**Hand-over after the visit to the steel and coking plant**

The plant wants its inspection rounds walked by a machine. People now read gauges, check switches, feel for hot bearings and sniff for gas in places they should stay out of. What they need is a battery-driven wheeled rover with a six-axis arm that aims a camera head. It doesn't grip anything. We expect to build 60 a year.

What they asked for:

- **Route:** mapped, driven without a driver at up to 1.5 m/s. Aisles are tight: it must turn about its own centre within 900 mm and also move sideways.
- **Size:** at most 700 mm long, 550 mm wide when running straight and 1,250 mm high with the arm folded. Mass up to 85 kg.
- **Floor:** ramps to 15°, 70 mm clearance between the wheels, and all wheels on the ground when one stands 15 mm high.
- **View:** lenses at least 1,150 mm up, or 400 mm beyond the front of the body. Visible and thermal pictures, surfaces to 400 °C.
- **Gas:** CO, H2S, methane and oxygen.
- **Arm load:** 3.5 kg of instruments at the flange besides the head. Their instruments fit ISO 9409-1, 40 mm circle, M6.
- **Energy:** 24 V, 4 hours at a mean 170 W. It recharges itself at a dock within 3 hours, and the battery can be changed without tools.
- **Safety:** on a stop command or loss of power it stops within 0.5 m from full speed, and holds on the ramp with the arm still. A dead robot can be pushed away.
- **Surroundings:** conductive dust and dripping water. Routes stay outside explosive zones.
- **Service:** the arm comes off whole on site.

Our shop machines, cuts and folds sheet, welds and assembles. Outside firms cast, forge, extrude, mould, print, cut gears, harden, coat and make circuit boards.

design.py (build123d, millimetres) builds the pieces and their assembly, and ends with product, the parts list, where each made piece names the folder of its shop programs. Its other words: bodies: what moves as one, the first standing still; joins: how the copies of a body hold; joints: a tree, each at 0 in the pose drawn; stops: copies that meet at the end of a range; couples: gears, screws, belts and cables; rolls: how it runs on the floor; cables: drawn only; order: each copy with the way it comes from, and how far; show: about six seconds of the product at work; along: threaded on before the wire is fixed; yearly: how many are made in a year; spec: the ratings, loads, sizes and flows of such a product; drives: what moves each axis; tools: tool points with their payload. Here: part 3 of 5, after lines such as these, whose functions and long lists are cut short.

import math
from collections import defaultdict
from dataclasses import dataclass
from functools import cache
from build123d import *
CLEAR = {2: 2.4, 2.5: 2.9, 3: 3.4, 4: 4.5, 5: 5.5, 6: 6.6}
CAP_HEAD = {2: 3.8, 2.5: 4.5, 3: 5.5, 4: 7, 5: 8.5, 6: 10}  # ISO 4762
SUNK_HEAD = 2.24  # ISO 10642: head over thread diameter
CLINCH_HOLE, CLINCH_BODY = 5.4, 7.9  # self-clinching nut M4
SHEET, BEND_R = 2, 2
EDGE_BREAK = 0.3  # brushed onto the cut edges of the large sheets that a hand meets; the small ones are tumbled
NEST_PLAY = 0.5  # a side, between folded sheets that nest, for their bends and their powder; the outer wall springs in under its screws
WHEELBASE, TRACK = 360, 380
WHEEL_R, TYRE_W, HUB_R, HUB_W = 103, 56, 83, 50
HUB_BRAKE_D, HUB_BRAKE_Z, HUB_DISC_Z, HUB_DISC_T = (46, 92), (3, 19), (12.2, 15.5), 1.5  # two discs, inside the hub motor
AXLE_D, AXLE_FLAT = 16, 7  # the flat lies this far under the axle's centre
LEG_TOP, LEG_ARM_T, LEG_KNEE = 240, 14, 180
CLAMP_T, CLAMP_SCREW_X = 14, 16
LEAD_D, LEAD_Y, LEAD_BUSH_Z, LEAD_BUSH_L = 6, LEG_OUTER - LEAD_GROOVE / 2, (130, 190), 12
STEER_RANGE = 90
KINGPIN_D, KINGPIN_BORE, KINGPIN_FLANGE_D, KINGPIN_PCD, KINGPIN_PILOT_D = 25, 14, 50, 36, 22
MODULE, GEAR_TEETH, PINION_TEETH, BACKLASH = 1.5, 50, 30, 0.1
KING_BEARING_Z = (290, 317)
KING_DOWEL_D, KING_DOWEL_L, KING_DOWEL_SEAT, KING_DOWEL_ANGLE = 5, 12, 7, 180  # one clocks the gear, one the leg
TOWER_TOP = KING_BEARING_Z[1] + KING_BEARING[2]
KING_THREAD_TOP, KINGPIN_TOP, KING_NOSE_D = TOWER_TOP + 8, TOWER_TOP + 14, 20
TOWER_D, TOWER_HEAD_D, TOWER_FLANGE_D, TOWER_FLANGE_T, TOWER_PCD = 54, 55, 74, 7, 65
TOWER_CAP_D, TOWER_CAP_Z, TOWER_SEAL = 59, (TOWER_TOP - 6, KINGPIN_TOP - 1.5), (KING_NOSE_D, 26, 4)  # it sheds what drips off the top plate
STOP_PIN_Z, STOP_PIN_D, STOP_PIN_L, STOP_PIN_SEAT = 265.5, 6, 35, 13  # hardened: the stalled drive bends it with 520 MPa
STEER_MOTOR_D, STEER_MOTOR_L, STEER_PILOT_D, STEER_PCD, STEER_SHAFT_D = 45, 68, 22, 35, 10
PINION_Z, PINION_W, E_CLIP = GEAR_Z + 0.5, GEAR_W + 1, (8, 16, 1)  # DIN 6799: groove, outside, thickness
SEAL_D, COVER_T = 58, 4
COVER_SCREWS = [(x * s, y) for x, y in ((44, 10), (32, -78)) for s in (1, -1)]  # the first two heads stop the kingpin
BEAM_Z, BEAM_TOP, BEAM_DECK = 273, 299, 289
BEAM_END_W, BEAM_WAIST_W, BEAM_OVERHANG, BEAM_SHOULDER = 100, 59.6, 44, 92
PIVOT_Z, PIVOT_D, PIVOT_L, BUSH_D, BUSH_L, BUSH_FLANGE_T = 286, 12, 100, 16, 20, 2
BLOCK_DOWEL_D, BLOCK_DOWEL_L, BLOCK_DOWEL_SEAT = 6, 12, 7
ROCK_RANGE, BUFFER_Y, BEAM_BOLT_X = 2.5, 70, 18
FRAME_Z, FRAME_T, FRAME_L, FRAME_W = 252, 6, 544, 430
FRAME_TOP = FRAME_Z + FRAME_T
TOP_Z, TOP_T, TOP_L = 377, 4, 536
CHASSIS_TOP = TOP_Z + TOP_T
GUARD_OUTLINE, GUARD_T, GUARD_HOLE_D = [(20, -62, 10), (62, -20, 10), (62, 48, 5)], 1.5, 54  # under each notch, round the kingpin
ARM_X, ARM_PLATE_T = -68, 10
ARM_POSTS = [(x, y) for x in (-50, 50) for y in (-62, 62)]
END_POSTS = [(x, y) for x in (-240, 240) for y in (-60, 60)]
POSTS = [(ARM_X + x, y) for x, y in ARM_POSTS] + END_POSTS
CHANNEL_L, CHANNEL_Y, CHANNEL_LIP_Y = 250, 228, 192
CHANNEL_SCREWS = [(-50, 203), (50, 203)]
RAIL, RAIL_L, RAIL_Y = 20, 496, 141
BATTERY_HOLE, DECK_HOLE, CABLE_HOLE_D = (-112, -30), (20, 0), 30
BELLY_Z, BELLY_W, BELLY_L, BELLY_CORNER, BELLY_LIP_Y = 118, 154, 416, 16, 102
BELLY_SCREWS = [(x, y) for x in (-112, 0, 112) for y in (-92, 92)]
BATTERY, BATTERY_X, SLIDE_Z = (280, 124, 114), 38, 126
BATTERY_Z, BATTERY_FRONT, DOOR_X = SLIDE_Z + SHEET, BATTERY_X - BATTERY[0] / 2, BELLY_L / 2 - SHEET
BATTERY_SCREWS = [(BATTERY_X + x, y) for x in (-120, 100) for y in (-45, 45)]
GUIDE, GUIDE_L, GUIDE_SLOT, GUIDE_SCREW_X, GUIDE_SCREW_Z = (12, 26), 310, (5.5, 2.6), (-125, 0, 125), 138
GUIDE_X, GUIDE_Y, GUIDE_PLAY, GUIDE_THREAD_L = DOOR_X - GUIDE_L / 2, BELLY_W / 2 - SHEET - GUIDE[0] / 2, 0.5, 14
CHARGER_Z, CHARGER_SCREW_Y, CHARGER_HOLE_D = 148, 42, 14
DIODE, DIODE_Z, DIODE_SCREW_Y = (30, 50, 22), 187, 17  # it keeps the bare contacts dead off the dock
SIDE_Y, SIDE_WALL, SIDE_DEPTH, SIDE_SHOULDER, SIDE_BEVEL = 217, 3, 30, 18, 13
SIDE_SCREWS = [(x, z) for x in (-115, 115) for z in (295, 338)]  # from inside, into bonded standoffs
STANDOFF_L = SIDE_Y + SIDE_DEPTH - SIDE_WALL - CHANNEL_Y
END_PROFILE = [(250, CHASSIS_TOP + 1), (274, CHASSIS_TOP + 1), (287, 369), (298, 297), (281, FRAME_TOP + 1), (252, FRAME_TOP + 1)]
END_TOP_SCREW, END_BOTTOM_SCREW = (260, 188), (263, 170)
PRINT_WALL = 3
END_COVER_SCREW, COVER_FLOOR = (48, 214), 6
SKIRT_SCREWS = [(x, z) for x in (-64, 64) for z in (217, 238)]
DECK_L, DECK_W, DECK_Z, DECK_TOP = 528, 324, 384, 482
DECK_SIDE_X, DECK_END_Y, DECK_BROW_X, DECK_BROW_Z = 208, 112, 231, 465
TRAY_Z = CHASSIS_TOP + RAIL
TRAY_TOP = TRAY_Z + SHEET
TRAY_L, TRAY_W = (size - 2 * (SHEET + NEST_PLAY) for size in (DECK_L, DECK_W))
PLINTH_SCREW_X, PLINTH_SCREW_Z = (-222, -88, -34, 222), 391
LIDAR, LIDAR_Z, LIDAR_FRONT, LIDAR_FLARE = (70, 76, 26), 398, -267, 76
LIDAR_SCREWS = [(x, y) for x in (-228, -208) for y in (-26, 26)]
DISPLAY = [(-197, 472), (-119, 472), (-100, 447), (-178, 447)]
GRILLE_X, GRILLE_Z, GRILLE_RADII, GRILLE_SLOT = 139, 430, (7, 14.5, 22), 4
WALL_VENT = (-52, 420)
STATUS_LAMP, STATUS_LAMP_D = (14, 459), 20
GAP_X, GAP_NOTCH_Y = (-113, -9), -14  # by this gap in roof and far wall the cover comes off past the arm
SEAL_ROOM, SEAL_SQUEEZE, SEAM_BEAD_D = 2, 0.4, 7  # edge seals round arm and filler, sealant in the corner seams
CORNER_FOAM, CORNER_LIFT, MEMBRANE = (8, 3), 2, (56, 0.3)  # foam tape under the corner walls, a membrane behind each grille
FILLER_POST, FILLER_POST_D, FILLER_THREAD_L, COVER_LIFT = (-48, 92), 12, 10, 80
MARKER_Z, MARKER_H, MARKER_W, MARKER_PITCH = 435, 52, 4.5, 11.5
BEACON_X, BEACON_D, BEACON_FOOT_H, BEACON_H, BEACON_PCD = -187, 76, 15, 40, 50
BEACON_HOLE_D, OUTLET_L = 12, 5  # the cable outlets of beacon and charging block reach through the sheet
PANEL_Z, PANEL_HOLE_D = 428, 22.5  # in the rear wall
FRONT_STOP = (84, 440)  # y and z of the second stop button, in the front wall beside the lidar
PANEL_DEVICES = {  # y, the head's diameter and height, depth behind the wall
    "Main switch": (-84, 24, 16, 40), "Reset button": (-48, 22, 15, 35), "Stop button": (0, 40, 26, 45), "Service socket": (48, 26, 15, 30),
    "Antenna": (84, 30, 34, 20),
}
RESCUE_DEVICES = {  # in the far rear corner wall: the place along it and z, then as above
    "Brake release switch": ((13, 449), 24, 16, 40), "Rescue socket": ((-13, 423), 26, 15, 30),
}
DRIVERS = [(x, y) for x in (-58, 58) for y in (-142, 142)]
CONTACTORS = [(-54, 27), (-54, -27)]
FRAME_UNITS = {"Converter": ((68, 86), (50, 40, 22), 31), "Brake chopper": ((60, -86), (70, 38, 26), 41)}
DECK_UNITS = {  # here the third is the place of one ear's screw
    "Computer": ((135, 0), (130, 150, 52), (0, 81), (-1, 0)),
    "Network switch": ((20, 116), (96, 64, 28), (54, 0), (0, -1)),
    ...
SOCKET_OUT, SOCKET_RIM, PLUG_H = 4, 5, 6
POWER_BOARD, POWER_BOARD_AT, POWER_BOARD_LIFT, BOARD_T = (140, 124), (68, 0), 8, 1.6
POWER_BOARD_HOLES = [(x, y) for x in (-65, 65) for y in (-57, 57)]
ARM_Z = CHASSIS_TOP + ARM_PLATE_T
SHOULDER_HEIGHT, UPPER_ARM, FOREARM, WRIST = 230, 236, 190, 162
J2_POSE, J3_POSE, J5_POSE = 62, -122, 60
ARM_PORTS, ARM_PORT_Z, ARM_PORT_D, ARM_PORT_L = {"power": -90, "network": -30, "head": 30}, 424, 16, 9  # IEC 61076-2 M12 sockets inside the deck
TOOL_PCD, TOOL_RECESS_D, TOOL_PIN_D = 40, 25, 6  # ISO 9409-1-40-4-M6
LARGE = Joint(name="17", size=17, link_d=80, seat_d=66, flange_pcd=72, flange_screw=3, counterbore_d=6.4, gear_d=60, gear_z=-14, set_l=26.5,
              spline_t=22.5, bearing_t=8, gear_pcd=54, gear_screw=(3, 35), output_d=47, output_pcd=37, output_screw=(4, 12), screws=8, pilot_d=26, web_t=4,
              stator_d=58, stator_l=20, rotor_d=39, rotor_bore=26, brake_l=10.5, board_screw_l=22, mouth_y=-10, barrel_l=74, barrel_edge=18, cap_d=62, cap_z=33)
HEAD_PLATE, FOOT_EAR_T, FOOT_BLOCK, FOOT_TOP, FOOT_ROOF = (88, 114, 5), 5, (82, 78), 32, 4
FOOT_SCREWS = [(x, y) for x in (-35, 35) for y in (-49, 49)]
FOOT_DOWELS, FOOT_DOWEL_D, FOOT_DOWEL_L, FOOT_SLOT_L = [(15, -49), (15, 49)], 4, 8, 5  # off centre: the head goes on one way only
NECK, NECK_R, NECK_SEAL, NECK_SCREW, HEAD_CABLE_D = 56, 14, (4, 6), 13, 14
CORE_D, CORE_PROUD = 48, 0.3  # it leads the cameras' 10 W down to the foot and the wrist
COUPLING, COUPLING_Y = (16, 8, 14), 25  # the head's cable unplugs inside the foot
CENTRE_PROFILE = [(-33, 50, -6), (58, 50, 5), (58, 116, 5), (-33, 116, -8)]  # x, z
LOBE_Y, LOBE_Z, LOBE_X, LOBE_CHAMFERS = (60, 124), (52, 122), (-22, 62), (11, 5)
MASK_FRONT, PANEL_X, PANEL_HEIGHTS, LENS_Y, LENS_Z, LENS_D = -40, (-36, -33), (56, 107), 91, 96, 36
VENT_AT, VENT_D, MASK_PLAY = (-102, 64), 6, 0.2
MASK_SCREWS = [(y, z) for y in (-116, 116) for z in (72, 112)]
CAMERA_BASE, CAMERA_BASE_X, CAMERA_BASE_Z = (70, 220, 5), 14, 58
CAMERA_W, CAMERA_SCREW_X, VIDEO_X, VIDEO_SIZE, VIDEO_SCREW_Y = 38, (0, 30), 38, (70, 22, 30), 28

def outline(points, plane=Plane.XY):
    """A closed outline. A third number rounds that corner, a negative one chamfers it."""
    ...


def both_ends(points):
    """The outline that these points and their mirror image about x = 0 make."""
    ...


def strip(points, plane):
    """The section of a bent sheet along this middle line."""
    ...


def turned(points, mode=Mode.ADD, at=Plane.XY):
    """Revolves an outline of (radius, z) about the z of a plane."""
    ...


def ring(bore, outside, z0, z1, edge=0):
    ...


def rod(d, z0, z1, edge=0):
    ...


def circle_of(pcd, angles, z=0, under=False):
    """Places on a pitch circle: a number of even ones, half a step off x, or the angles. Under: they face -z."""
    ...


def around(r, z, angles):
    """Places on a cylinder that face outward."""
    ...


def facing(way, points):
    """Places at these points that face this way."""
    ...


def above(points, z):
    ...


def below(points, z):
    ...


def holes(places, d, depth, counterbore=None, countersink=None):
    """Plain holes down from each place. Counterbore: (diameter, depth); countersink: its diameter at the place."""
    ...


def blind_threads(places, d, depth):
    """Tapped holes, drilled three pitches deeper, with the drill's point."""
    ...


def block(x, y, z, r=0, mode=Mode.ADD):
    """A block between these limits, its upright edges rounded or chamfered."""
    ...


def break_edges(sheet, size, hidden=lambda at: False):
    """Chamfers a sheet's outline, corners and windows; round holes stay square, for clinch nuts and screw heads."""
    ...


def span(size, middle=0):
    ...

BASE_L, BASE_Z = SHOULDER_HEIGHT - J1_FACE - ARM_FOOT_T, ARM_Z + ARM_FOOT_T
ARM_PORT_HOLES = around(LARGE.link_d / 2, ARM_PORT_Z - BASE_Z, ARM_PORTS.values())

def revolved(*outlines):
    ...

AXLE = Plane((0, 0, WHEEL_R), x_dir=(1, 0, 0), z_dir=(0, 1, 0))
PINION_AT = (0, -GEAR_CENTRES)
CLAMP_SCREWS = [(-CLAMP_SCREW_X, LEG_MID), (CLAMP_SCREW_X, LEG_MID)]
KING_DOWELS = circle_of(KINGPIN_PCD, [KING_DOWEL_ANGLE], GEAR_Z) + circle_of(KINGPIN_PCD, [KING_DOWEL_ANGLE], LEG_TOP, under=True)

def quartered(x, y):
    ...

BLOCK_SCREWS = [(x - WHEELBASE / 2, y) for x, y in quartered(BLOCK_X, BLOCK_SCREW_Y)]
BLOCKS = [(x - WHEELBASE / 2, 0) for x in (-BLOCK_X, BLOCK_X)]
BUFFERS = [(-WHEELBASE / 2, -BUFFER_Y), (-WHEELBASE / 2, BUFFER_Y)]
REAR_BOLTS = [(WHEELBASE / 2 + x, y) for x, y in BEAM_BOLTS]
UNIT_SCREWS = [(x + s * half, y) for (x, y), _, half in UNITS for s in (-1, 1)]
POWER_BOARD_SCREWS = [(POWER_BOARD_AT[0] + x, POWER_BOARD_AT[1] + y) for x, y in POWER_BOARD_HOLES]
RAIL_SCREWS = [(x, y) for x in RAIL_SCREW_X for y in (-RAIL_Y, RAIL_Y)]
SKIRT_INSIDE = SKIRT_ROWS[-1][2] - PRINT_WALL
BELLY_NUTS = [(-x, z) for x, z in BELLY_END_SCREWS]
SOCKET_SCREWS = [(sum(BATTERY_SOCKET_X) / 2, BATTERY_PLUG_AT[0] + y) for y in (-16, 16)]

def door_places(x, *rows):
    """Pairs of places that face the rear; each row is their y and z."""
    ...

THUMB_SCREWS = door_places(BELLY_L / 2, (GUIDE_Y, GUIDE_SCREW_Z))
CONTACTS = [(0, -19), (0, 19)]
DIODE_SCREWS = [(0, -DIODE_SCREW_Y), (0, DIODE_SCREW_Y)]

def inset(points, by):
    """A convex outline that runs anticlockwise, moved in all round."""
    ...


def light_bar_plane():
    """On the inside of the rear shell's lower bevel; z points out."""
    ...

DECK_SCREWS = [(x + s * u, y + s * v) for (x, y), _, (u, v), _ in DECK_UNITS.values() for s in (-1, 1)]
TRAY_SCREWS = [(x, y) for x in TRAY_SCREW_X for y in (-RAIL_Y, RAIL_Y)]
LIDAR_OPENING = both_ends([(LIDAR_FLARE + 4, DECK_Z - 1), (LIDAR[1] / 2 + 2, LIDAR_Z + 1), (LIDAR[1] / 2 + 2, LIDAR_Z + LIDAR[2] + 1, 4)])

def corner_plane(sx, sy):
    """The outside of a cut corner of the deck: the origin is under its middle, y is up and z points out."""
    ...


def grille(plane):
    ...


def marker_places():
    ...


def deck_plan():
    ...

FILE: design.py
ARM_HOLE_D = LARGE.link_d + 2 * SEAL_ROOM
WALL_VENT_AT, STATUS_LAMP_AT = (facing((0, -1, 0), [(x, -DECK_W / 2, z)]) for x, z in (WALL_VENT, STATUS_LAMP))
PANEL_PLACES = {name: Pos(DECK_L / 2, y, PANEL_Z) * Rot(0, 90, 0) for name, (y, *_) in PANEL_DEVICES.items()}
PANEL_PLACES |= {name: corner_plane(1, 1)[0].location * Pos(*at) for name, (at, *_) in RESCUE_DEVICES.items()}
FRONT_STOP_AT = Pos(-DECK_L / 2, *FRONT_STOP) * Rot(0, -90, 0)


def deck_gap(reach):
    """In plan; the notch clears the arm's button."""
    return [(GAP_X[0], 0), (ARM_X, 0), (ARM_X, GAP_NOTCH_Y), (GAP_X[1], GAP_NOTCH_Y), (GAP_X[1], reach), (GAP_X[0], reach)]


def deck_wall(plane, bend, shape):
    """A wall folded down from the roof. The plane is its outside; bend: from and to along it; shape: its outline."""
    r, section = SHEET + BEND_R, Plane(plane.origin + plane.x_dir * bend[0], x_dir=-plane.z_dir, z_dir=plane.x_dir)
    extrude(strip([(SHEET / 2, DECK_TOP - r - 0.5), (SHEET / 2, DECK_TOP - SHEET / 2), (r + 0.5, DECK_TOP - SHEET / 2)], section), bend[1] - bend[0], dir=plane.x_dir)
    extrude(outline(shape, plane), -SHEET)


def under_sealant(at):
    """The reliefs at the roof's corners."""
    return abs(at.X) > DECK_SIDE_X - SEAM_BEAD_D and abs(at.Y) > DECK_END_Y - SEAM_BEAD_D and at.Z > DECK_TOP - SEAM_BEAD_D


@cache
def make_deck_cover(edge=EDGE_BREAK):
    """Folded from one blank; the seams at its corners are filled with sealant."""
    r, x, top, gap = SHEET + BEND_R, DECK_L / 2 - SHEET / 2, DECK_TOP - SHEET / 2, 1.2
    roof, eaves, brow = inset(deck_plan(), r), DECK_TOP - r, DECK_BROW_X - 1.2
    slant = (roof[3][1] - roof[2][1]) / (roof[2][0] - roof[3][0])
    brow_y = roof[2][1] + (roof[2][0] - brow) * slant
    with BuildPart() as part:
        extrude(strip(both_ends([(x, DECK_Z), (x, DECK_BROW_Z), (DECK_BROW_X, top)]), Plane.XZ), DECK_W / 2, both=True)
        plan = [(x + 2, DECK_END_Y - gap), (x - 2.2, DECK_END_Y - gap), (x - 2.2, brow_y - 2), (brow, brow_y - 2), (brow, brow_y), roof[3]]
        extrude(outline(both_ends([(a, -b) for a, b in reversed(plan)] + plan)), DECK_TOP, mode=Mode.INTERSECT)
        down = Vector(x - DECK_BROW_X, 0, DECK_BROW_Z - top)
        for end in (Location(), Rot(0, 0, 180)):
            for s in (-1, 1):
                cut = [(1.5, brow_y - 2), (down.length - 4.5, DECK_END_Y - gap), (down.length + 3, DECK_END_Y - gap), (down.length + 3, brow_y), (1.5, brow_y)]
                slope = Plane((DECK_BROW_X, 0, top), x_dir=down, z_dir=down.cross(Vector(0, 1, 0)))
                extrude(end * outline([(u, s * v) for u, v in cut], slope), 2 * SHEET, both=True, mode=Mode.SUBTRACT)
        for sy in (-1, 1):
            side, plane = roof[3][0] - 0.3, Plane((0, sy * DECK_W / 2, 0), x_dir=(-sy, 0, 0), z_dir=(0, sy, 0))
            skirt = [(DECK_L / 2 - 4, DECK_Z), (DECK_L / 2 - 4, TRAY_TOP - 0.5), (side + 0.8, TRAY_TOP - 0.5), (side + 0.8, eaves)]
            deck_wall(plane, (-side, side), both_ends(skirt))
            extrude(grille(Plane((GRILLE_X, sy * DECK_W / 2, GRILLE_Z), z_dir=(0, sy, 0))), -SHEET, mode=Mode.SUBTRACT)
            for sx in (-1, 1):
                plane, width = corner_plane(sx, sy)
                w = width / 2 - gap
                crest = w - (brow - roof[3][0]) * math.hypot(1, slant)
                shape = [(-w, TRAY_TOP + CORNER_LIFT), (w, TRAY_TOP + CORNER_LIFT), (w, eaves), (crest, eaves), (crest, eaves - 2), (crest - 2, eaves - 2),
                         (crest - 2, DECK_TOP - 1), (-w, DECK_BROW_Z + 0.5)]
                deck_wall(plane, sorted((sx * sy * crest, sx * sy * (w - 1))), [(sx * sy * u, z) for u, z in shape])
        extrude(outline(LIDAR_OPENING, Plane.YZ.offset(-DECK_L / 2)), SHEET, mode=Mode.SUBTRACT)
        extrude(outline([(*p, 1) for p in DISPLAY], Plane.XZ.offset(DECK_W / 2)), -SHEET, mode=Mode.SUBTRACT)
        with BuildSketch(*marker_places()):
            with GridLocations(MARKER_PITCH, 0, 3, 1):
                SlotOverall(MARKER_H, MARKER_W + 0.5, rotation=90)
        extrude(amount=SHEET, mode=Mode.SUBTRACT)
        holes([Pos(ARM_X, 0, DECK_TOP)], ARM_HOLE_D, SHEET)
        extrude(outline(deck_gap(DECK_W), Plane.XY.offset(DECK_Z)), DECK_TOP - DECK_Z, mode=Mode.SUBTRACT)
        holes([Pos(BEACON_X, 0, DECK_TOP)], BEACON_HOLE_D, SHEET)
        holes(WALL_VENT_AT, VENT_D, SHEET)
        holes(STATUS_LAMP_AT, STATUS_LAMP_D + 0.5, SHEET)
        holes([Pos(BEACON_X, 0) * p for p in circle_of(BEACON_PCD, 3, DECK_TOP)], CLEAR[4], SHEET)
        holes(facing((0, 1, 0), [(x, DECK_W / 2, PLINTH_SCREW_Z) for x in PLINTH_SCREW_X]), CLEAR[4] + 0.5, DECK_W)
        holes([*PANEL_PLACES.values(), FRONT_STOP_AT], PANEL_HOLE_D, SHEET)
        break_edges(part, edge, under_sealant)
    return part.part


def make_seam_sealant(sy):
    """The bead in the seams of the rear corner on this side, struck off just under the paint."""
    x, y, low = DECK_L / 2 - SHEET, DECK_W / 2 - SHEET, TRAY_TOP + CORNER_LIFT
    ridge = DECK_END_Y + (DECK_L / 2 - DECK_BROW_X) * (DECK_W / 2 - DECK_END_Y) / (DECK_L / 2 - DECK_SIDE_X) - 5
    seam = [(x, DECK_END_Y - 1, low), (x, DECK_END_Y - 1, DECK_BROW_Z), (DECK_BROW_X - 1, ridge, DECK_TOP - SHEET),
            (DECK_SIDE_X - 1.5, y, DECK_TOP - 3), (DECK_SIDE_X - 1.5, y, low)]
    seam = [Vector(a, sy * b, c) for a, b, c in seam]
    section = both_ends([(DECK_L / 2, low - 0.3), (DECK_L / 2, DECK_BROW_Z), (DECK_BROW_X, DECK_TOP)])
    cover = make_deck_cover(edge=0)
    with BuildPart() as part:
        for a, b in (seam[0:2], seam[1:3], seam[3:5]):
            turned(rod(SEAM_BEAD_D, 0, (b - a).length), at=Plane(a, z_dir=b - a))
        turned(rod(SEAM_BEAD_D - 2, 0, (seam[3] - seam[2]).length), at=Plane(seam[2] - Vector(0, 2 * sy, 2), z_dir=seam[3] - seam[2]))
        with Locations(seam[1:4]):
            Sphere(SEAM_BEAD_D - 1)
        extrude(outline(inset(deck_plan(), 0.3)), DECK_TOP, mode=Mode.INTERSECT)
        extrude(outline(inset(section, 0.3), Plane.XZ), DECK_W, both=True, mode=Mode.INTERSECT)
        add(cover, mode=Mode.SUBTRACT)
    return part.part.solids().sort_by(SortBy.VOLUME)[-1]


def make_corner_foam():
    """Drawn at its free height; the corner wall sinks into it."""
    with BuildPart() as part:
        block(span(corner_plane(1, 1)[1] - 8), span(CORNER_FOAM[0]), (0, CORNER_FOAM[1]))
    return part.part


FILLER_SCREW_X = [x for x in PLINTH_SCREW_X if GAP_X[0] < x < GAP_X[1]]


def filler_sheet(play):
    """What fills the cover's gap, this far from its edges and from the arm."""
    y, top, start = (DECK_W - SHEET) / 2, DECK_TOP - SHEET / 2, GAP_X[0] + play
    with BuildPart() as sheet:
        extrude(strip([(GAP_NOTCH_Y + play, top), (y, top), (y, DECK_Z)], Plane.YZ.offset(start)), GAP_X[1] - play - start)
        block((GAP_X[0] - 1, ARM_X + LARGE.link_d / 2 + play), (GAP_NOTCH_Y - 1, play), (DECK_TOP - SHEET, DECK_TOP), mode=Mode.SUBTRACT)
        holes([Pos(ARM_X, 0, DECK_TOP)], LARGE.link_d + 2 * play, SHEET)
    return sheet.part


def make_deck_filler():
    """Closes the cover's gap."""
    with BuildPart() as part:
        add(filler_sheet(SEAL_ROOM))
        holes(above([FILLER_POST], DECK_TOP), CLEAR[4] + 0.5, SHEET)
        holes(facing((0, 1, 0), [(x, DECK_W / 2, PLINTH_SCREW_Z) for x in FILLER_SCREW_X]), CLEAR[4] + 0.5, SHEET)
    return part.part


def make_filler_seal():
    with BuildPart() as part:
        add(filler_sheet(-SEAL_SQUEEZE))
        add(filler_sheet(SEAL_ROOM), mode=Mode.SUBTRACT)
    return part.part

def make_arm_seal():
    """On the cover's edge, round the rest of the arm's base."""
    with BuildPart() as part:
        turned(ring(LARGE.link_d - 2 * SEAL_SQUEEZE, ARM_HOLE_D, DECK_TOP - SHEET, DECK_TOP), at=Plane((ARM_X, 0, 0)))
        add(filler_sheet(-SEAL_SQUEEZE), mode=Mode.SUBTRACT)
    return part.part


def make_filler_post():
    with BuildPart() as part:
        turned(rod(FILLER_POST_D, TRAY_TOP, DECK_TOP - SHEET, 0.5))
        blind_threads([Pos(0, 0, DECK_TOP - SHEET), *below([(0, 0)], TRAY_TOP)], 4, FILLER_THREAD_L)
    return part.part


def make_lidar_bracket():
    nose = both_ends([(LIDAR_FLARE, DECK_Z - 0.5), (LIDAR_FLARE, DECK_Z + 0.3), (LIDAR[1] / 2, LIDAR_Z)])
    with BuildPart() as part:
        extrude(outline(nose, Plane.YZ.offset(LIDAR_FRONT + 1)), 14)
        block((LIDAR_FRONT + 10, LIDAR_FRONT + LIDAR[0]), span(LIDAR[1]), (DECK_Z - 0.5, LIDAR_Z))
        block((-END_PROFILE[0][0] + 2, LIDAR_FRONT + LIDAR[0]), span(LIDAR[1]), (CHASSIS_TOP, LIDAR_Z))
        block((LIDAR_FRONT + 18, LIDAR_FRONT + LIDAR[0] - 4), span(36), (CHASSIS_TOP + 4, LIDAR_Z), 4, Mode.SUBTRACT)
        holes(above(LIDAR_SCREWS, LIDAR_Z), CLEAR[4] + 0.3, LIDAR_Z - CHASSIS_TOP)
    return part.part


def make_lidar():
    with BuildPart() as part:
        block((LIDAR_FRONT + 2, LIDAR_FRONT + LIDAR[0]), span(LIDAR[1]), (LIDAR_Z, LIDAR_Z + LIDAR[2]), 3)
        fillet(part.faces().sort_by(Axis.Z)[-1].edges(), 2.5)
        holes(below(LIDAR_SCREWS, LIDAR_Z), 4, 11)
    return part.part


def make_lidar_window():
    with BuildPart() as part:
        with BuildSketch(Plane.YZ.offset(LIDAR_FRONT + 2)):
            with Locations((0, LIDAR_Z + LIDAR[2] - 11)):
                RectangleRounded(LIDAR[1] - 5, 17, 6)
        extrude(amount=-3)
        chamfer(part.faces().sort_by(Axis.X)[0].edges(), 1)
    return part.part


def make_display_window():
    with BuildPart() as part:
        block(span(108, -148), span(33, 459.5), (0, SHEET), 2)
    return part.part


def make_display():
    with BuildPart() as part:
        block(span(100, -146), span(31, 459.5), (-9, 0), 1)
    return part.part


def make_marker_lamp():
    with BuildPart() as part:
        block(span(2 * MARKER_PITCH + 14), span(MARKER_H + 8), (-5, 0), 2)
        with BuildSketch():
            with GridLocations(MARKER_PITCH, 0, 3, 1):
                SlotOverall(MARKER_H - 0.5, MARKER_W, rotation=90)
        extrude(amount=SHEET + 0.5)
    return part.part


def make_status_lamp():
    """Its lens is flush with the wall's outside, z = 0."""
    r = STATUS_LAMP_D / 2
    return revolved([(0, -SHEET - 6), (r + 3, -SHEET - 6, 1), (r + 3, -SHEET), (r, -SHEET), (r, 0, -0.4), (0, 0)])


def make_beacon_foot():
    with BuildPart() as part:
        turned([(0, -OUTLET_L), (BEACON_HOLE_D / 2 - 0.3, -OUTLET_L, 0.5), (BEACON_HOLE_D / 2 - 0.3, 0), (BEACON_D / 2 + 1, 0), (BEACON_D / 2, BEACON_FOOT_H, 1), (0, BEACON_FOOT_H)])
        holes(circle_of(BEACON_PCD, [-60, -180, -300], under=True), 4, 9)
    return part.part


def make_beacon_lens():
    r = BEACON_D / 2 - 1
    return revolved([(r - 2, BEACON_FOOT_H), (r, BEACON_FOOT_H), (r, BEACON_H, 5), (0, BEACON_H), (0, BEACON_H - 2), (r - 2, BEACON_H - 2, 3)])


def make_panel_device(head_d, head_h, depth):
    """For a 22 mm hole; the panel's outside is z = 0."""
    with BuildPart() as part:
        turned([(0, -depth), (10, -depth), (10, -12), (11, -12), (11, 0), (14, 0), (14, 4, -1), (9, 4), (9, head_h - 10), (head_d / 2, head_h - 10), (head_d / 2, head_h, 3), (0, head_h)])
    return part.part


def make_antenna(dome_d, dome_h, depth):
    """The radiator stands in the dome, outside the wall."""
    return revolved([(0, -depth), (10, -depth), (10, -12), (11, -12), (11, 0), (dome_d / 2, 0), (dome_d / 2 - 2, dome_h, 6), (0, dome_h)])


def make_flanged_unit(size, half):
    """A boxed module with a plug, screwed down by two ears."""
    with BuildPart() as part:
        block(span(size[0]), span(size[1]), (0, size[2]), 2)
        block(span(2 * half + 10), span(size[1]), (0, 2), 2)
        block(span(size[0] - 16), span(10), (size[2], size[2] + PLUG_H), 1)
        holes(above([(-half, 0), (half, 0)], 2), CLEAR[4], 2)
    return part.part


def socket_box(size, side):
    """A module's box, with a field of sockets on one side."""
    block(span(size[0]), span(size[1]), (0, size[2]), 3)
    block(*(span(SOCKET_OUT, s * (w + SOCKET_OUT) / 2) if s else span(w - 2 * SOCKET_RIM) for s, w in zip(side, size)), (SOCKET_RIM, size[2] - SOCKET_RIM))


def make_deck_unit(size, ear, side):
    with BuildPart() as part:
        socket_box(size, side)
        block(*(span(2 * reach + 10 if reach else 24) for reach in ear), (0, 2), 2)
        holes(above([ear, (-ear[0], -ear[1])], 2), CLEAR[4], 2)
    return part.part


def make_power_board():
    with BuildPart() as part:
        block(span(POWER_BOARD[0]), span(POWER_BOARD[1]), (0, BOARD_T))
        holes(above(POWER_BOARD_HOLES, BOARD_T), 3.2, BOARD_T)
    return part.part


# Head
NECK_SCREWS = quartered(NECK_SCREW, NECK_SCREW)
CAMERA_SCREWS = [(x, y) for x in CAMERA_SCREW_X for y in (-LENS_Y, LENS_Y)] + [(VIDEO_X, -VIDEO_SCREW_Y), (VIDEO_X, VIDEO_SCREW_Y)]
CAMERA_Z = CAMERA_BASE_Z + CAMERA_BASE[2]


def make_head_plate():
    with BuildPart() as part:
        block(span(HEAD_PLATE[0]), span(HEAD_PLATE[1]), (0, HEAD_PLATE[2]), 5)
        turned(rod(TOOL_RECESS_D - 0.03, -2, 0))
        holes([Pos(0, 0, HEAD_PLATE[2])], HEAD_CABLE_D, HEAD_PLATE[2] + 2)
        holes(circle_of(TOOL_PCD, 4, HEAD_PLATE[2]), CLEAR[6], HEAD_PLATE[2])
        holes(circle_of(TOOL_PCD, [-90], HEAD_PLATE[2]), TOOL_PIN_D + 0.1, HEAD_PLATE[2])
        holes(above(FOOT_SCREWS, HEAD_PLATE[2]), CLEAR[5], HEAD_PLATE[2])
        holes(above(FOOT_DOWELS, HEAD_PLATE[2]), FOOT_DOWEL_D, HEAD_PLATE[2])
    return part.part


def make_head_foot():
    z = HEAD_PLATE[2]
    with BuildPart() as part:
        block(span(HEAD_PLATE[0]), span(HEAD_PLATE[1]), (z, z + FOOT_EAR_T), 5)
        block(span(FOOT_BLOCK[0]), span(FOOT_BLOCK[1]), (z, FOOT_TOP), 4)
        block(span(FOOT_BLOCK[0] - 12), span(FOOT_BLOCK[1] - 12), (z, FOOT_TOP - FOOT_ROOF), 8, Mode.SUBTRACT)
        holes([Pos(0, 0, FOOT_TOP)], HEAD_CABLE_D, FOOT_ROOF)
        holes(above(NECK_SCREWS, FOOT_TOP), CLEAR[4], FOOT_ROOF)
        holes(above(FOOT_SCREWS, z + FOOT_EAR_T), 5, FOOT_EAR_T)
        holes(above(FOOT_DOWELS[:1], z + FOOT_EAR_T), FOOT_DOWEL_D, FOOT_EAR_T)
        with BuildSketch(*above(FOOT_DOWELS[1:], z)):
            SlotOverall(FOOT_SLOT_L, FOOT_DOWEL_D + 0.03, rotation=90)
        extrude(amount=FOOT_EAR_T, mode=Mode.SUBTRACT)
    return part.part


def make_neck_core():
    with BuildPart() as part:
        turned(ring(HEAD_CABLE_D, CORE_D, FOOT_TOP, CAMERA_BASE_Z, 0.5))
        holes(above(NECK_SCREWS, CAMERA_BASE_Z), CLEAR[4], CAMERA_BASE_Z - FOOT_TOP)
    return part.part


def make_cable_coupling():
    with BuildPart() as part:
        block(span(COUPLING[0]), span(COUPLING[1]), (0, COUPLING[2]), 1)
    return part.part


def make_neck_seal():
    with BuildPart() as part:
        block(span(NECK + 2 * NECK_SEAL[0]), span(NECK + 2 * NECK_SEAL[0]), (0, NECK_SEAL[1]), NECK_R + NECK_SEAL[0])
        block(span(NECK), span(NECK), (0, NECK_SEAL[1]), NECK_R, Mode.SUBTRACT)
    return part.part


def lobe(side, x, wall=0):
    (y0, y1), (z0, z1), (low, high) = LOBE_Y, LOBE_Z, (0.6 * wall - c for c in LOBE_CHAMFERS)
    corners = [(y0 + wall, z0 + wall, low), (y1 - wall, z0 + wall, low), (y1 - wall, z1 - wall, high), (y0 + wall, z1 - wall, high)]
    return outline([(side * y, *rest) for y, *rest in corners], Plane.YZ.offset(x))


def make_head_shell():
    inner, (front, back), centre = LOBE_Y[0], LOBE_X, CENTRE_PROFILE
    low, high = CAMERA_BASE_Z - PRINT_WALL, centre[2][1] - 3
    bridge = [(PANEL_X[1], low, -2), (front, low), (front, high), (PANEL_X[1], high, -7)]  # floor and roof between the bezels
    with BuildPart() as part:
        extrude(outline(centre, Plane.XZ), inner - 1.2, both=True)
        block((front, back - 6), span(2 * inner + 24), (low, high))
        extrude(outline(bridge, Plane.XZ), inner + 10, both=True)
        block(span(NECK), span(NECK), (FOOT_TOP + CORE_PROUD, centre[0][1]), NECK_R)
        seal, squeezed = span(NECK + 2 * NECK_SEAL[0] - 1), FOOT_TOP + NECK_SEAL[1] - 0.8
        block(seal, seal, (squeezed, squeezed + 2), NECK_R + NECK_SEAL[0])
        for side in (-1, 1):
            lobe_body = extrude(lobe(side, front), back - front, mode=Mode.PRIVATE)
            add(lobe_body.chamfer(2.5, None, lobe_body.faces().sort_by(Axis.X)[-1].edges()))
            extrude(lobe(side, front, PRINT_WALL), back - front - PRINT_WALL, mode=Mode.SUBTRACT)
            extrude(lobe(side, MASK_FRONT, -MASK_PLAY), front - MASK_FRONT, mode=Mode.SUBTRACT)
        block((centre[0][0], back - 8.5), span(2 * inner + 30), (CAMERA_BASE_Z, PANEL_HEIGHTS[1] - 3), mode=Mode.SUBTRACT)
        block((centre[0][0] + 8, back - 8.5), span(2 * inner - 9), (CAMERA_BASE_Z, centre[2][1] - PRINT_WALL), mode=Mode.SUBTRACT)
        for y, z in MASK_SCREWS:
            block((front, front + 14), span(10.4, y + math.copysign(0.8, y)), span(9, z))
        holes(facing((-1, 0, 0), [(front, y, z) for y, z in MASK_SCREWS]), 2.3, 11)
        holes([Pos(0, 0, CAMERA_BASE_Z)], CORE_D + 0.3, CAMERA_BASE_Z - FOOT_TOP)
    return part.part


def make_front_mask():
    with BuildPart() as part:
        for side in (-1, 1):
            bezel = extrude(lobe(side, MASK_FRONT), LOBE_X[0] - MASK_FRONT, mode=Mode.PRIVATE)
            add(bezel.chamfer(2.5, None, bezel.faces().sort_by(Axis.X)[0].edges()))
            cheek = sorted(side * (LOBE_Y[0] + y) for y in (-4, 11))  # it closes the camera room beside the bezel
            block((PANEL_X[1], LOBE_X[0]), cheek, (CAMERA_BASE_Z + MASK_PLAY, PANEL_HEIGHTS[1] - 3 - MASK_PLAY))
        block(PANEL_X, span(2 * LOBE_Y[0] + 22), PANEL_HEIGHTS)
        lenses = [(y, LENS_Z) for y in (-LENS_Y, LENS_Y)]
        holes(facing((1, 0, 0), [(LOBE_X[0], y, z) for y, z in lenses]), LENS_D, LOBE_X[0] - MASK_FRONT, counterbore=(LENS_D + 6.6, LOBE_X[0] - MASK_FRONT - 2))
        holes(facing((-1, 0, 0), [(MASK_FRONT, *VENT_AT)]), VENT_D, LOBE_X[0] - MASK_FRONT)
        holes(facing((-1, 0, 0), [(MASK_FRONT, y, z) for y, z in MASK_SCREWS]), 3.4, LOBE_X[0] - MASK_FRONT, counterbore=(6.2, LOBE_X[0] - MASK_FRONT - 3))
    return part.part


def make_camera_base():
    with BuildPart() as part:
        block(span(CAMERA_BASE[0], CAMERA_BASE_X), span(CAMERA_BASE[1]), (CAMERA_BASE_Z, CAMERA_Z), 3)
        holes([Pos(0, 0, CAMERA_Z)], HEAD_CABLE_D, CAMERA_BASE[2])
        holes(above(NECK_SCREWS, CAMERA_Z), 4, CAMERA_BASE[2])
        holes(below(CAMERA_SCREWS, CAMERA_BASE_Z), CLEAR[3], CAMERA_BASE[2], countersink=3 * SUNK_HEAD + 0.2)
    return part.part


VIDEO_SCREWS = below([(-VIDEO_SCREW_Y, 0), (VIDEO_SCREW_Y, 0)], 0)


def make_video_encoder():
    with BuildPart() as part:
        socket_box(VIDEO_SIZE, (0, 1))
        holes(VIDEO_SCREWS, 3, 8)
    return part.part


def make_camera(body_x, lens_d):
    with BuildPart() as part:
        block(body_x, span(CAMERA_W), (CAMERA_Z, LENS_Z + 19), 2)
        turned(rod(lens_d, MASK_FRONT + 7, body_x[0], 0.5), at=Plane((0, 0, LENS_Z), z_dir=(1, 0, 0)))
        holes(below([(x, 0) for x in CAMERA_SCREW_X], CAMERA_Z), 3, 6)
    return part.part


# Standard parts
def hex_socket(across, top, depth):
    r = across / math.sqrt(3)
    extrude(outline([(r * math.cos(k * math.pi / 3), r * math.sin(k * math.pi / 3)) for k in range(6)], Plane.XY.offset(top)), -depth, mode=Mode.SUBTRACT)


def make_screw(standard, d, length):
    shank = [(0, -length), (d / 2, -length, -0.1 * d)]
    with BuildPart() as part:
        if standard == "ISO4762":
            turned([*shank, (d / 2, 0), (CAP_HEAD[d] / 2, 0), (CAP_HEAD[d] / 2, d, -0.08 * d), (0, d)])
            hex_socket(0.8 * d, d, 0.55 * d)
        elif standard == "ISO10642":
            turned([*shank, (d / 2, (1 - SUNK_HEAD) * d / 2), (SUNK_HEAD * d / 2, 0), (0, 0)])
            hex_socket(0.62 * d, 0, 0.4 * d)
        else:
            turned([*shank, (d / 2, 0), (0.95 * d, 0), (0.95 * d, 0.55 * d, 0.45 * d), (0, 0.55 * d)])
            hex_socket(0.62 * d, 0.55 * d, 0.35 * d)
    return part.part


def make_tapping_screw():
    with BuildPart() as part:
        turned([(0, -9.5), (0.3, -9.5), (1.45, -7.2), (1.45, 0), (2.75, 0), (2.75, 1.4), (1.8, 2.4), (0, 2.4)])
        with Locations((0, 0, 2.4)), PolarLocations(0, 2, angular_range=180):
            Box(2.8, 0.6, 2.4, mode=Mode.SUBTRACT)
    return part.part


def make_clinch_nut():
    return revolved([(2, -0.9), (CLINCH_HOLE / 2, -0.9), (CLINCH_HOLE / 2, 0), (CLINCH_BODY / 2, 0), (CLINCH_BODY / 2, 2), (2, 2)])


def make_nut(d, across, height):
    with BuildPart() as part:
        with BuildSketch():
            RegularPolygon(across / 2, 6, major_radius=False)
            Circle(d / 2, mode=Mode.SUBTRACT)
        extrude(amount=height)
    return part.part


def make_slot_nut():
    with BuildPart() as part:
        block(span(12), span(10), (0, 4))
        holes([Pos(0, 0, 4)], 5, 4)
    return part.part


# The copies: where each lies, on which body, and at which step it goes in
places, bodies, joins, joints, couples, drives, order = defaultdict(list), defaultdict(list, chassis=[]), [], [], [], [], []
pieces = {}
UP, DOWN, HOME = Vector(0, 0, 1), Vector(0, 0, -1), Location()
SCREW_NAMES = {"ISO4762": "Cap screw", "ISO7380": "Button screw", "ISO10642": "Countersunk screw"}


def way_of(at, way=UP):
    return (at * Pos(way)).position - at.position


def numbers(vector):
    return [round(v, 6) for v in vector]


def place(piece, body, *spots):
    names = [f"{piece}-{len(places[piece]) + k + 1}" for k in range(len(spots))]
    places[piece] += spots
    bodies[body] += names
    return names


def step(steps, names, way=UP, travel=60):
    steps.append({"put": names, "from": numbers(way), "travel": travel} if steps else {"put": names})
    return names


def fit(steps, piece, body, at, way=UP, travel=60):
    """One copy, put in along a way in its own frame."""
    return step(steps, place(piece, body, at), way_of(at, way), travel)[0]


def fit_all(steps, piece, body, spots, way=UP, travel=20, frame=HOME):
    """Copies that each come in along their own axis."""
    alike = defaultdict(list)
    for at in (frame * spot for spot in spots):
        alike[tuple(numbers(way_of(at, way)))] += place(piece, body, at)
    return [name for direction, names in alike.items() for name in step(steps, names, direction, travel)]


def screws(steps, d, length, body, spots, frame=HOME, standard="ISO4762"):
    """All have a dry locking patch; the cap screws in the arm are of class 12.9."""
    name = f"{SCREW_NAMES[standard]} M{d}x{length}, thread lock"
    pieces[name] = {"bought": f"{standard} M{d}x{length}"}
    return fit_all(steps, name, body, spots, travel=length + 2, frame=frame)


def button_screws(steps, length, body, spots, frame=HOME):
    return screws(steps, 4, length, body, spots, frame, "ISO7380")


def group(steps, name, inner, way=UP, travel=150):
    steps.append({"group": name, "steps": inner})
    steps.append({"put": ["@" + name], "from": numbers(way), "travel": travel})


def join(kind, first, *others):
    joins.extend([first, other, kind] for other in others)


def hinge(name, on, moves, at, way=UP, **more):
    joints.append({"name": name, "type": "hinge", "on": on, "moves": moves, "at": numbers(at.position), "axis": numbers(way_of(at, way)), **more})


def bearing(steps, name, at, fixed, turning, way, shaft=None, seat=None, seated="press"):
    outer, inner = step(steps, place(name + " outer ring", fixed, at) + place(name + " inner ring", turning, at), way_of(at, way), 70)
    join(seated, outer, *filter(None, [seat]))
    join("press", inner, *filter(None, [shaft]))
    return inner


def grommets(steps, thickness, spots):
    steps.append({"put": place(f"Cable grommet {thickness}", "chassis", *spots), "in_place": "opened"})  # squeezed into their holes by hand


def clinch(steps, sheet, spots, frame=HOME):
    join("press", sheet, *fit_all(steps, "Clinch nut M4", "chassis", spots, travel=6, frame=frame))


# Chassis
SIDES = ENDS = [HOME, Rot(0, 0, 180)]
CORNERS = {f"{end} {side}": Pos(x * WHEELBASE / 2, y * TRACK / 2) * Rot(0, 0, 90 - 90 * y)
           for end, x in (("front", -1), ("rear", 1)) for side, y in (("left", -1), ("right", 1))}
BEAM_BODY = {"front": "rocker", "rear": "chassis"}


def steering(steps, corner, at, beam):
    """Tower, gearmotor, gears and kingpin at one end of a beam."""
    leg, pinion, motor = f"{corner} leg", f"{corner} pinion", at * Pos(*PINION_AT) * Rot(0, 0, 180 / PINION_TEETH)
    tower = fit(steps, "Bearing tower", beam, at)
    screws(steps, 5, 16, beam, circle_of(TOWER_PCD, 4, BEAM_TOP + TOWER_FLANGE_T), at)
    lower, upper = (at * Pos(0, 0, z) for z in KING_BEARING_Z)
    cone = bearing(steps, "Kingpin bearing", lower, beam, leg, DOWN, seat=tower)
    case, shaft = step(steps, place("Steering gearmotor", beam, at * Pos(*PINION_AT, BEAM_TOP)) + place("Steering gearmotor shaft", pinion, motor * Pos(0, 0, BEAM_TOP)))
    screws(steps, 4, 12, beam, circle_of(STEER_PCD, 4, BEAM_DECK + 4, under=True), at * Pos(*PINION_AT))
    small = fit(steps, "Steering pinion", pinion, motor, DOWN)
    join("snap", shaft, fit(steps, "Pinion clip", pinion, motor * Pos(0, 0, PINION_Z - E_CLIP[2]), Vector(-1, 0, 0), 13))
    spindle = []
    kingpin = fit(spindle, "Kingpin", leg, at)
    join("press", kingpin, *fit_all(spindle, "Kingpin dowel", leg, [p * Pos(0, 0, -KING_DOWEL_SEAT) for p in KING_DOWELS], frame=at))
    large = fit(spindle, "Steering gear", leg, at, travel=80)
    group(steps, f"{corner} kingpin", spindle, DOWN, 120)
    join("press", kingpin, cone)  # a sleeve through the tower's open top backs the lower cone, so its rollers carry none of the force
    bearing(steps, "Kingpin bearing", upper, beam, leg, UP, seat=tower)  # pressed by its cup; its cone is loose on the kingpin
    fit(steps, "Kingpin locknut", leg, at * Pos(0, 0, TOWER_TOP))  # it slides the upper cone down to a light preload
    hood = []
    cap = fit(hood, "Tower cap", beam, at)
    join("press", cap, fit(hood, "Tower cap seal", beam, at * below([(0, 0)], TOWER_CAP_Z[1])[0], DOWN, 10))
    group(steps, f"{corner} tower cap", hood, travel=30)
    join("glue", tower, cap)
    join("press", kingpin, fit(steps, "Kingpin cable bush", leg, at * Pos(0, 0, KINGPIN_TOP), travel=15))
    cover = fit(steps, "Gear cover", beam, at, DOWN)
    screws(steps, 4, 12, beam, below(COVER_SCREWS, BEAM_Z - COVER_T), at)
    join("press", cover, fit(steps, "Kingpin lip seal", beam, at * Pos(0, 0, BEAM_Z - COVER_T), DOWN))
    join("press", kingpin, fit(steps, "Steering stop pin", leg, at * around(KINGPIN_FLANGE_D / 2 - STOP_PIN_SEAT, STOP_PIN_Z, [-90])[0], travel=16))
    hinge(f"{corner} steering", beam, leg, at, range=[-STEER_RANGE, STEER_RANGE])
    hinge(pinion, beam, pinion, motor)
    couples.append({"follows": pinion, "drive": f"{corner} steering", "ratio": -GEAR_TEETH / PINION_TEETH, "between": [small, large]})
    drives.append({"joint": f"{corner} steering", "by": [case, shaft], "rated": 12, "peak": 25, "speed": 90})


def wheel(corner, at):
    leg, name, axle = f"{corner} leg", f"{corner} wheel", at * AXLE.location
    join("glue", fit(order, "Leg", leg, at, DOWN), *fit_all(order, "Leg cable bush", leg, [Pos(0, LEAD_Y, z) for z in LEAD_BUSH_Z], Vector(0, 1, 0), frame=at))
    screws(order, 6, 60, leg, circle_of(KINGPIN_PCD, 4, LEG_TOP - LEG_ARM_T, under=True), at)
    motor = {"Hub motor stator": leg, "Hub motor rotor": name, "Tyre": name, "Hub brake": leg}
    discs = place("Hub brake disc", name, *(axle * Pos(0, 0, z) for z in HUB_DISC_Z))
    stator, rotor, tyre, *_ = step(order, [place(piece, body, axle)[0] for piece, body in motor.items()] + discs, way_of(axle), 110)
    fit(order, "Axle clamp", leg, at, DOWN)
    screws(order, 6, 20, leg, below(CLAMP_SCREWS, WHEEL_R - AXLE_FLAT - CLAMP_T + 6.5), at)
    hinge(name, leg, name, Pos(axle.position), Vector(0, -1, 0))
    drives.append({"joint": name, "by": [stator, rotor], "rated": 8, "peak": 22, "speed": round(math.degrees(1500 / WHEEL_R)), "brake": True})
    return [name, tyre]


def build_running_gear():
    frame = fit(order, "Frame plate", "chassis", HOME)
    grommets(order, FRAME_T, above([BATTERY_HOLE], FRAME_Z))
    join("glue", frame, *fit_all(order, "Splash guard", "chassis", [at * Pos(0, 0, FRAME_Z - GUARD_T) for at in CORNERS.values()], DOWN))
    join("press", frame, *fit_all(order, "Pivot block dowel", "chassis", above(BLOCKS, FRAME_TOP + BLOCK_DOWEL_SEAT - BLOCK_DOWEL_L)))
    fit_all(order, "Rocker buffer", "chassis", above(BUFFERS, FRAME_TOP))
    pivot = Pos(-WHEELBASE / 2, 0, PIVOT_Z) * Rot(0, 90, 0)
    hinge("rocker", "chassis", "rocker", pivot, range=[-ROCK_RANGE, ROCK_RANGE], holds_by="load")
    for end, body in BEAM_BODY.items():
        steps = []
        beam = fit(steps, "Axle beam", body, Pos(CORNERS[f"{end} left"].position.X, 0))
        if end == "front":
            join("press", beam, *fit_all(steps, "Pivot bush", body, [pivot * turn * Pos(0, 0, BEAM_WAIST_W / 2) for turn in (HOME, Rot(180, 0, 0))], travel=25))
        else:
            join("glue", beam, *fit_all(steps, "Beam spacer", body, above(REAR_BOLTS, FRAME_TOP), DOWN))
        for corner in (f"{end} left", f"{end} right"):
            steering(steps, corner, CORNERS[corner], body)
        if end == "front":  # the bolt lines the blocks up before they are screwed down
            fit(steps, "Pivot block", "chassis", Pos(*BLOCKS[0]))
            fit(steps, "Pivot block", "chassis", Pos(*BLOCKS[1]))
            fit(steps, "Pivot bolt", "chassis", pivot * Rot(180, 0, 0) * Pos(0, 0, PIVOT_L / 2), travel=125)
            fit(steps, "Pivot washer", "chassis", pivot * Pos(0, 0, PIVOT_L / 2), travel=20)
            fit(steps, "Pivot nut", "chassis", pivot * Pos(0, 0, PIVOT_L / 2 + 2), travel=20)
        group(order, f"{end} axle", steps)
    screws(order, 6, 16, "chassis", below(BLOCK_SCREWS, FRAME_Z))
    screws(order, 6, 50, "chassis", above(REAR_BOLTS, BEAM_TOP))
    fit_all(order, "Post", "chassis", above(POSTS, 0))
    screws(order, 6, 16, "chassis", below(POSTS, FRAME_Z))


def build_power():
    fit_all(order, "Corner motor driver", "chassis", above(DRIVERS, FRAME_TOP))
    fit_all(order, "Contactor", "chassis", above(CONTACTORS, FRAME_TOP))
    for name, (centre, _, _) in FRAME_UNITS.items():
        fit(order, name, "chassis", Pos(*centre, FRAME_TOP))
    screws(order, 4, 8, "chassis", above(UNIT_SCREWS, FRAME_TOP + 2))
    fit_all(order, "Power board spacer", "chassis", above(POWER_BOARD_SCREWS, FRAME_TOP))
    fit(order, "Power board", "chassis", Pos(*POWER_BOARD_AT, FRAME_TOP + POWER_BOARD_LIFT))
    screws(order, 3, 16, "chassis", above(POWER_BOARD_SCREWS, FRAME_TOP + POWER_BOARD_LIFT + BOARD_T))
    steps, walls = [], lambda y, way, rows: [facing((0, s * way, 0), [(x, s * y, z)])[0] for s in (1, -1) for x, z in rows]
    clinch(steps, fit(steps, "Belly", "chassis", HOME), walls(BELLY_W / 2 - SHEET, -1, BELLY_NUTS))
    fit_all(steps, "Battery guide", "chassis", [Pos(GUIDE_X, 0) * side * Pos(0, GUIDE_Y) for side in SIDES], travel=140)
    button_screws(steps, 10, "chassis", walls(BELLY_W / 2, 1, [(GUIDE_X + x, GUIDE_SCREW_Z) for x in GUIDE_SCREW_X]))
    fit(steps, "Battery socket", "chassis", HOME, travel=140)
    screws(steps, 5, 12, "chassis", below(SOCKET_SCREWS, BELLY_Z))
    group(order, "belly", steps, DOWN)
    screws(order, 5, 8, "chassis", below(BELLY_SCREWS, FRAME_Z - SHEET))
    steps = []
    clinch(steps, fit(steps, "Belly end", "chassis", ENDS[1]), [at * Rot(180, 0, 0) for at in door_places(DOOR_X, END_COVER_SCREW)], ENDS[1])
    group(order, "belly end", steps, Vector(-1, 0, 0), 60)
    button_screws(order, 10, "chassis", walls(BELLY_W / 2 + NEST_PLAY + SHEET, 1, BELLY_NUTS))


def build_drawer():
    """It slides in from the rear until its door meets the guides, and two thumb screws hold it there."""
    steps, rear, inside = [], Vector(1, 0, 0), lambda *rows: [at * Rot(180, 0, 0) for at in door_places(DOOR_X - SHEET, *rows)]
    clinch(steps, fit(steps, "Battery tray", "chassis", HOME), inside((CHARGER_SCREW_Y, CHARGER_Z)))
    fit(steps, "Battery door", "chassis", HOME, rear)
    at = Pos(BELLY_L / 2, 0, CHARGER_Z) * Rot(0, 90, 0)
    unit = step(steps, place("Charging block", "chassis", at) + place("Charging contact", "chassis", *(at * p for p in above(CONTACTS, 9))), rear)
    join("glue", *unit)  # the contacts come moulded into their block
    button_screws(steps, 12, "chassis", above([(0, -CHARGER_SCREW_Y), (0, CHARGER_SCREW_Y)], 6), at)
    at = Pos(DOOR_X - SHEET, 0, DIODE_Z) * Rot(0, 90, 0)
    fit(steps, "Charging diode", "chassis", at, DOWN)
    button_screws(steps, 10, "chassis", above(DIODE_SCREWS, 2 * SHEET), at)
    fit(steps, "End cover", "chassis", Rot(0, 0, -90), Vector(0, 1, 0))
    fit(steps, "Battery handle", "chassis", Pos(BELLY_L / 2 + COVER_FLOOR, 0, END_COVER_SCREW[1]) * Rot(0, 90, 0))
    screws(steps, 4, 20, "chassis", inside(END_COVER_SCREW))
    fit(steps, "Battery", "chassis", HOME, travel=130)
    screws(steps, 5, 10, "chassis", below(BATTERY_SCREWS, SLIDE_Z), standard="ISO7380")
    group(order, "battery drawer", steps, rear, 400)
    fit_all(order, "Thumb screw", "chassis", THUMB_SCREWS)

def build_body():
    outboard = Vector(0, 1, 0)
    for k, side in enumerate(SIDES, 1):
        steps, bonded, inside = [], [], lambda y: facing(-outboard, [(x, y, z) for x, z in SIDE_SCREWS])
        shell = fit(bonded, "Side shell", "chassis", side * Pos(0, SIDE_Y) * Rot(90, 0, 0) * Rot(0, 180, 0))
        join("glue", shell, *fit_all(bonded, "Shell standoff", "chassis", inside(CHANNEL_Y + STANDOFF_L), travel=40, frame=side))
        clinch(steps, fit(steps, "Side channel", "chassis", side), above(CHANNEL_SCREWS, FRAME_TOP + SHEET) + below(CHANNEL_SCREWS, TOP_Z - SHEET), side)
        group(steps, f"side shell {k}", bonded, way_of(side, outboard), 40)
        screws(steps, 4, 10, "chassis", inside(CHANNEL_Y - SHEET), side)
        group(order, f"side {k}", steps, way_of(side, outboard), 60)
        steps = []
        clinch(steps, fit(steps, "Skirt bracket", "chassis", side), facing(-outboard, [(x, SKIRT_INSIDE - SHEET, z) for x, z in SKIRT_SCREWS]), side)
        group(order, f"skirt bracket {k}", steps, DOWN)
        screws(order, 4, 12, "chassis", below(CHANNEL_SCREWS, FRAME_Z - SHEET), side)
    steps = []
    fit(steps, "Top plate", "chassis", HOME)
    grommets(steps, TOP_T, above([DECK_HOLE], TOP_Z))
    fit_all(steps, "Deck rail", "chassis", [Pos(0, -RAIL_Y, CHASSIS_TOP), Pos(0, RAIL_Y, CHASSIS_TOP)])
    screws(steps, 6, 10, "chassis", below(RAIL_SCREWS, TOP_Z))
    for x, rail in TRAY_SCREWS:
        fit(steps, "Slot nut", "chassis", Pos(x, rail, TRAY_Z - 5.8), Vector(math.copysign(1, x), 0, 0), 75)
    fit(steps, "Lidar bracket", "chassis", HOME)
    step(steps, place("Lidar", "chassis", HOME) + place("Lidar window", "chassis", HOME))
    screws(steps, 4, 30, "chassis", below(LIDAR_SCREWS, TOP_Z))
    group(order, "top plate", steps)
    screws(order, 6, 16, "chassis", above(END_POSTS, CHASSIS_TOP))
    button_screws(order, 10, "chassis", above(quartered(*CHANNEL_SCREWS[1]), CHASSIS_TOP))
    for k, end in enumerate(ENDS, 1):
        steps = []
        shell = fit(steps, "End shell", "chassis", end)
        clinch(steps, shell, above(quartered(*END_BOTTOM_SCREW)[2:], FRAME_TOP + SHEET), end)
        join("glue", shell, fit(steps, "Light bar", "chassis", end * light_bar_plane().location, DOWN, 8))
        group(order, f"end shell {k}", steps, way_of(end, Vector(1, 0, 0)), 60)
    fit(order, "End cover", "chassis", Rot(0, 0, 90), outboard)
    screws(order, 4, 12, "chassis", door_places(BELLY_L / 2 + COVER_FLOOR, END_COVER_SCREW), ENDS[1])
    button_screws(order, 6, "chassis", above(quartered(*END_TOP_SCREW), CHASSIS_TOP + SHEET))
    button_screws(order, 12, "chassis", below(quartered(*END_BOTTOM_SCREW), FRAME_Z))
    for side in SIDES:
        fit(order, "Side skirt", "chassis", side, outboard)
        button_screws(order, 10, "chassis", facing(outboard, [(x, SKIRT_INSIDE + PRINT_WALL, z) for x, z in SKIRT_SCREWS]), side)


def build_deck():
    fit(order, "Arm plate", "chassis", Pos(ARM_X, 0))
    screws(order, 6, 25, "chassis", above(ARM_POSTS, ARM_Z), Pos(ARM_X, 0))
    steps = []
    tray = fit(steps, "Deck tray", "chassis", HOME)
    clinch(steps, tray, below(DECK_SCREWS, TRAY_Z))
    for s in (-1, 1):
        clinch(steps, tray, facing((0, -s, 0), [(x, s * (TRAY_W / 2 - SHEET), PLINTH_SCREW_Z) for x in PLINTH_SCREW_X]))
    walls = [corner_plane(sx, sy)[0] for sx, sy in quartered(1, 1)]
    join("glue", tray, *fit_all(steps, "Corner foam", "chassis", [Plane(w.origin - w.z_dir + UP * TRAY_TOP, x_dir=w.x_dir).location for w in walls]))
    grommets(steps, SHEET, above([DECK_HOLE], TRAY_Z))
    fit(steps, "Filler post", "chassis", Pos(*FILLER_POST))
    screws(steps, 4, 10, "chassis", below([FILLER_POST], TRAY_Z))
    group(order, "deck tray", steps)
    screws(order, 5, 8, "chassis", above(TRAY_SCREWS, TRAY_TOP))
    for name, (centre, *_) in DECK_UNITS.items():
        fit(order, name, "chassis", Pos(*centre, TRAY_TOP))
    screws(order, 4, 8, "chassis", above(DECK_SCREWS, TRAY_TOP + 2))


DISPLAY_AT = Pos(0, SHEET * 2 - DECK_W / 2) * Rot(90, 0, 0)


def close_deck():
    steps, beacon = [], Pos(BEACON_X, 0, DECK_TOP)
    cover = fit(steps, "Deck cover", "chassis", HOME)
    step(steps, place("Beacon foot", "chassis", beacon) + place("Beacon lens", "chassis", beacon))
    screws(steps, 4, 8, "chassis", circle_of(BEACON_PCD, 3, -SHEET, under=True), beacon)
    window = fit(steps, "Display window", "chassis", DISPLAY_AT, DOWN, 20)
    join("glue", window, cover, fit(steps, "Display", "chassis", DISPLAY_AT, DOWN, 20))
    join("glue", cover, *fit_all(steps, "Marker lamp", "chassis", marker_places(), DOWN), *fit_all(steps, "Status lamp", "chassis", STATUS_LAMP_AT, DOWN))
    membranes = [facing((0, -s, 0), [(GRILLE_X, s * (DECK_W / 2 - SHEET), GRILLE_Z)])[0] for s in (-1, 1)]
    join("glue", cover, *fit_all(steps, "Grille membrane", "chassis", membranes), *fit_all(steps, "Breather vent", "chassis", WALL_VENT_AT))
    join("glue", cover, fit(steps, "Arm seal", "chassis", HOME, travel=10))
    beads = place("Seam sealant left", "chassis", *ENDS) + place("Seam sealant right", "chassis", *ENDS)
    steps.append({"put": beads, "in_place": "poured"})
    join("glue", cover, *beads)
    for name, at in [*PANEL_PLACES.items(), ("Stop button", FRONT_STOP_AT)]:
        fit(steps, name, "chassis", at)
        fit(steps, "Panel nut", "chassis", at * Pos(0, 0, -SHEET - 5), DOWN)
    order.extend([{"group": "deck cover", "steps": steps}, {"put": ["@deck cover"], "path": [[0, 0, COVER_LIFT], [0, -DECK_W - 100, 0]]}])
    steps = []
    filler, seal = fit(steps, "Deck filler", "chassis", HOME), place("Filler seal", "chassis", HOME)
    steps.append({"put": seal, "in_place": "wound"})
    join("glue", filler, *seal)
    order.extend([{"group": "filler", "steps": steps}, {"put": ["@filler"], "path": [[0, 45, 0], [0, 0, 20], [0, 200, 0]]}])
    button_screws(order, 10, "chassis", above([FILLER_POST], DECK_TOP))
    for s in (-1, 1):
        button_screws(order, 10, "chassis", facing((0, s, 0), [(x, s * DECK_W / 2, PLINTH_SCREW_Z) for x in PLINTH_SCREW_X]))


# Arm
AT_FOOT = Pos(ARM_X, 0, ARM_Z)
ARM_SOCKETS = {name: Pos(ARM_X, 0, BASE_Z) * at for name, at in zip(ARM_PORTS, ARM_PORT_HOLES)}
AT_SHOULDER = AT_FOOT * Pos(0, 0, SHOULDER_HEIGHT) * Rot(0, -90, 0)
AT_UPPER_ARM = AT_SHOULDER * Rot(0, J2_POSE, 0)
AT_ELBOW = AT_UPPER_ARM * Pos(UPPER_ARM, 0) * Rot(0, J3_POSE, 0)
AT_FOREARM = AT_ELBOW * Pos(FOREARM, 0)
AT_WRIST = AT_FOREARM * Rot(0, J5_POSE, 0)
AT_HEAD = AT_WRIST * Pos(WRIST, 0) * Rot(0, 90, 0)
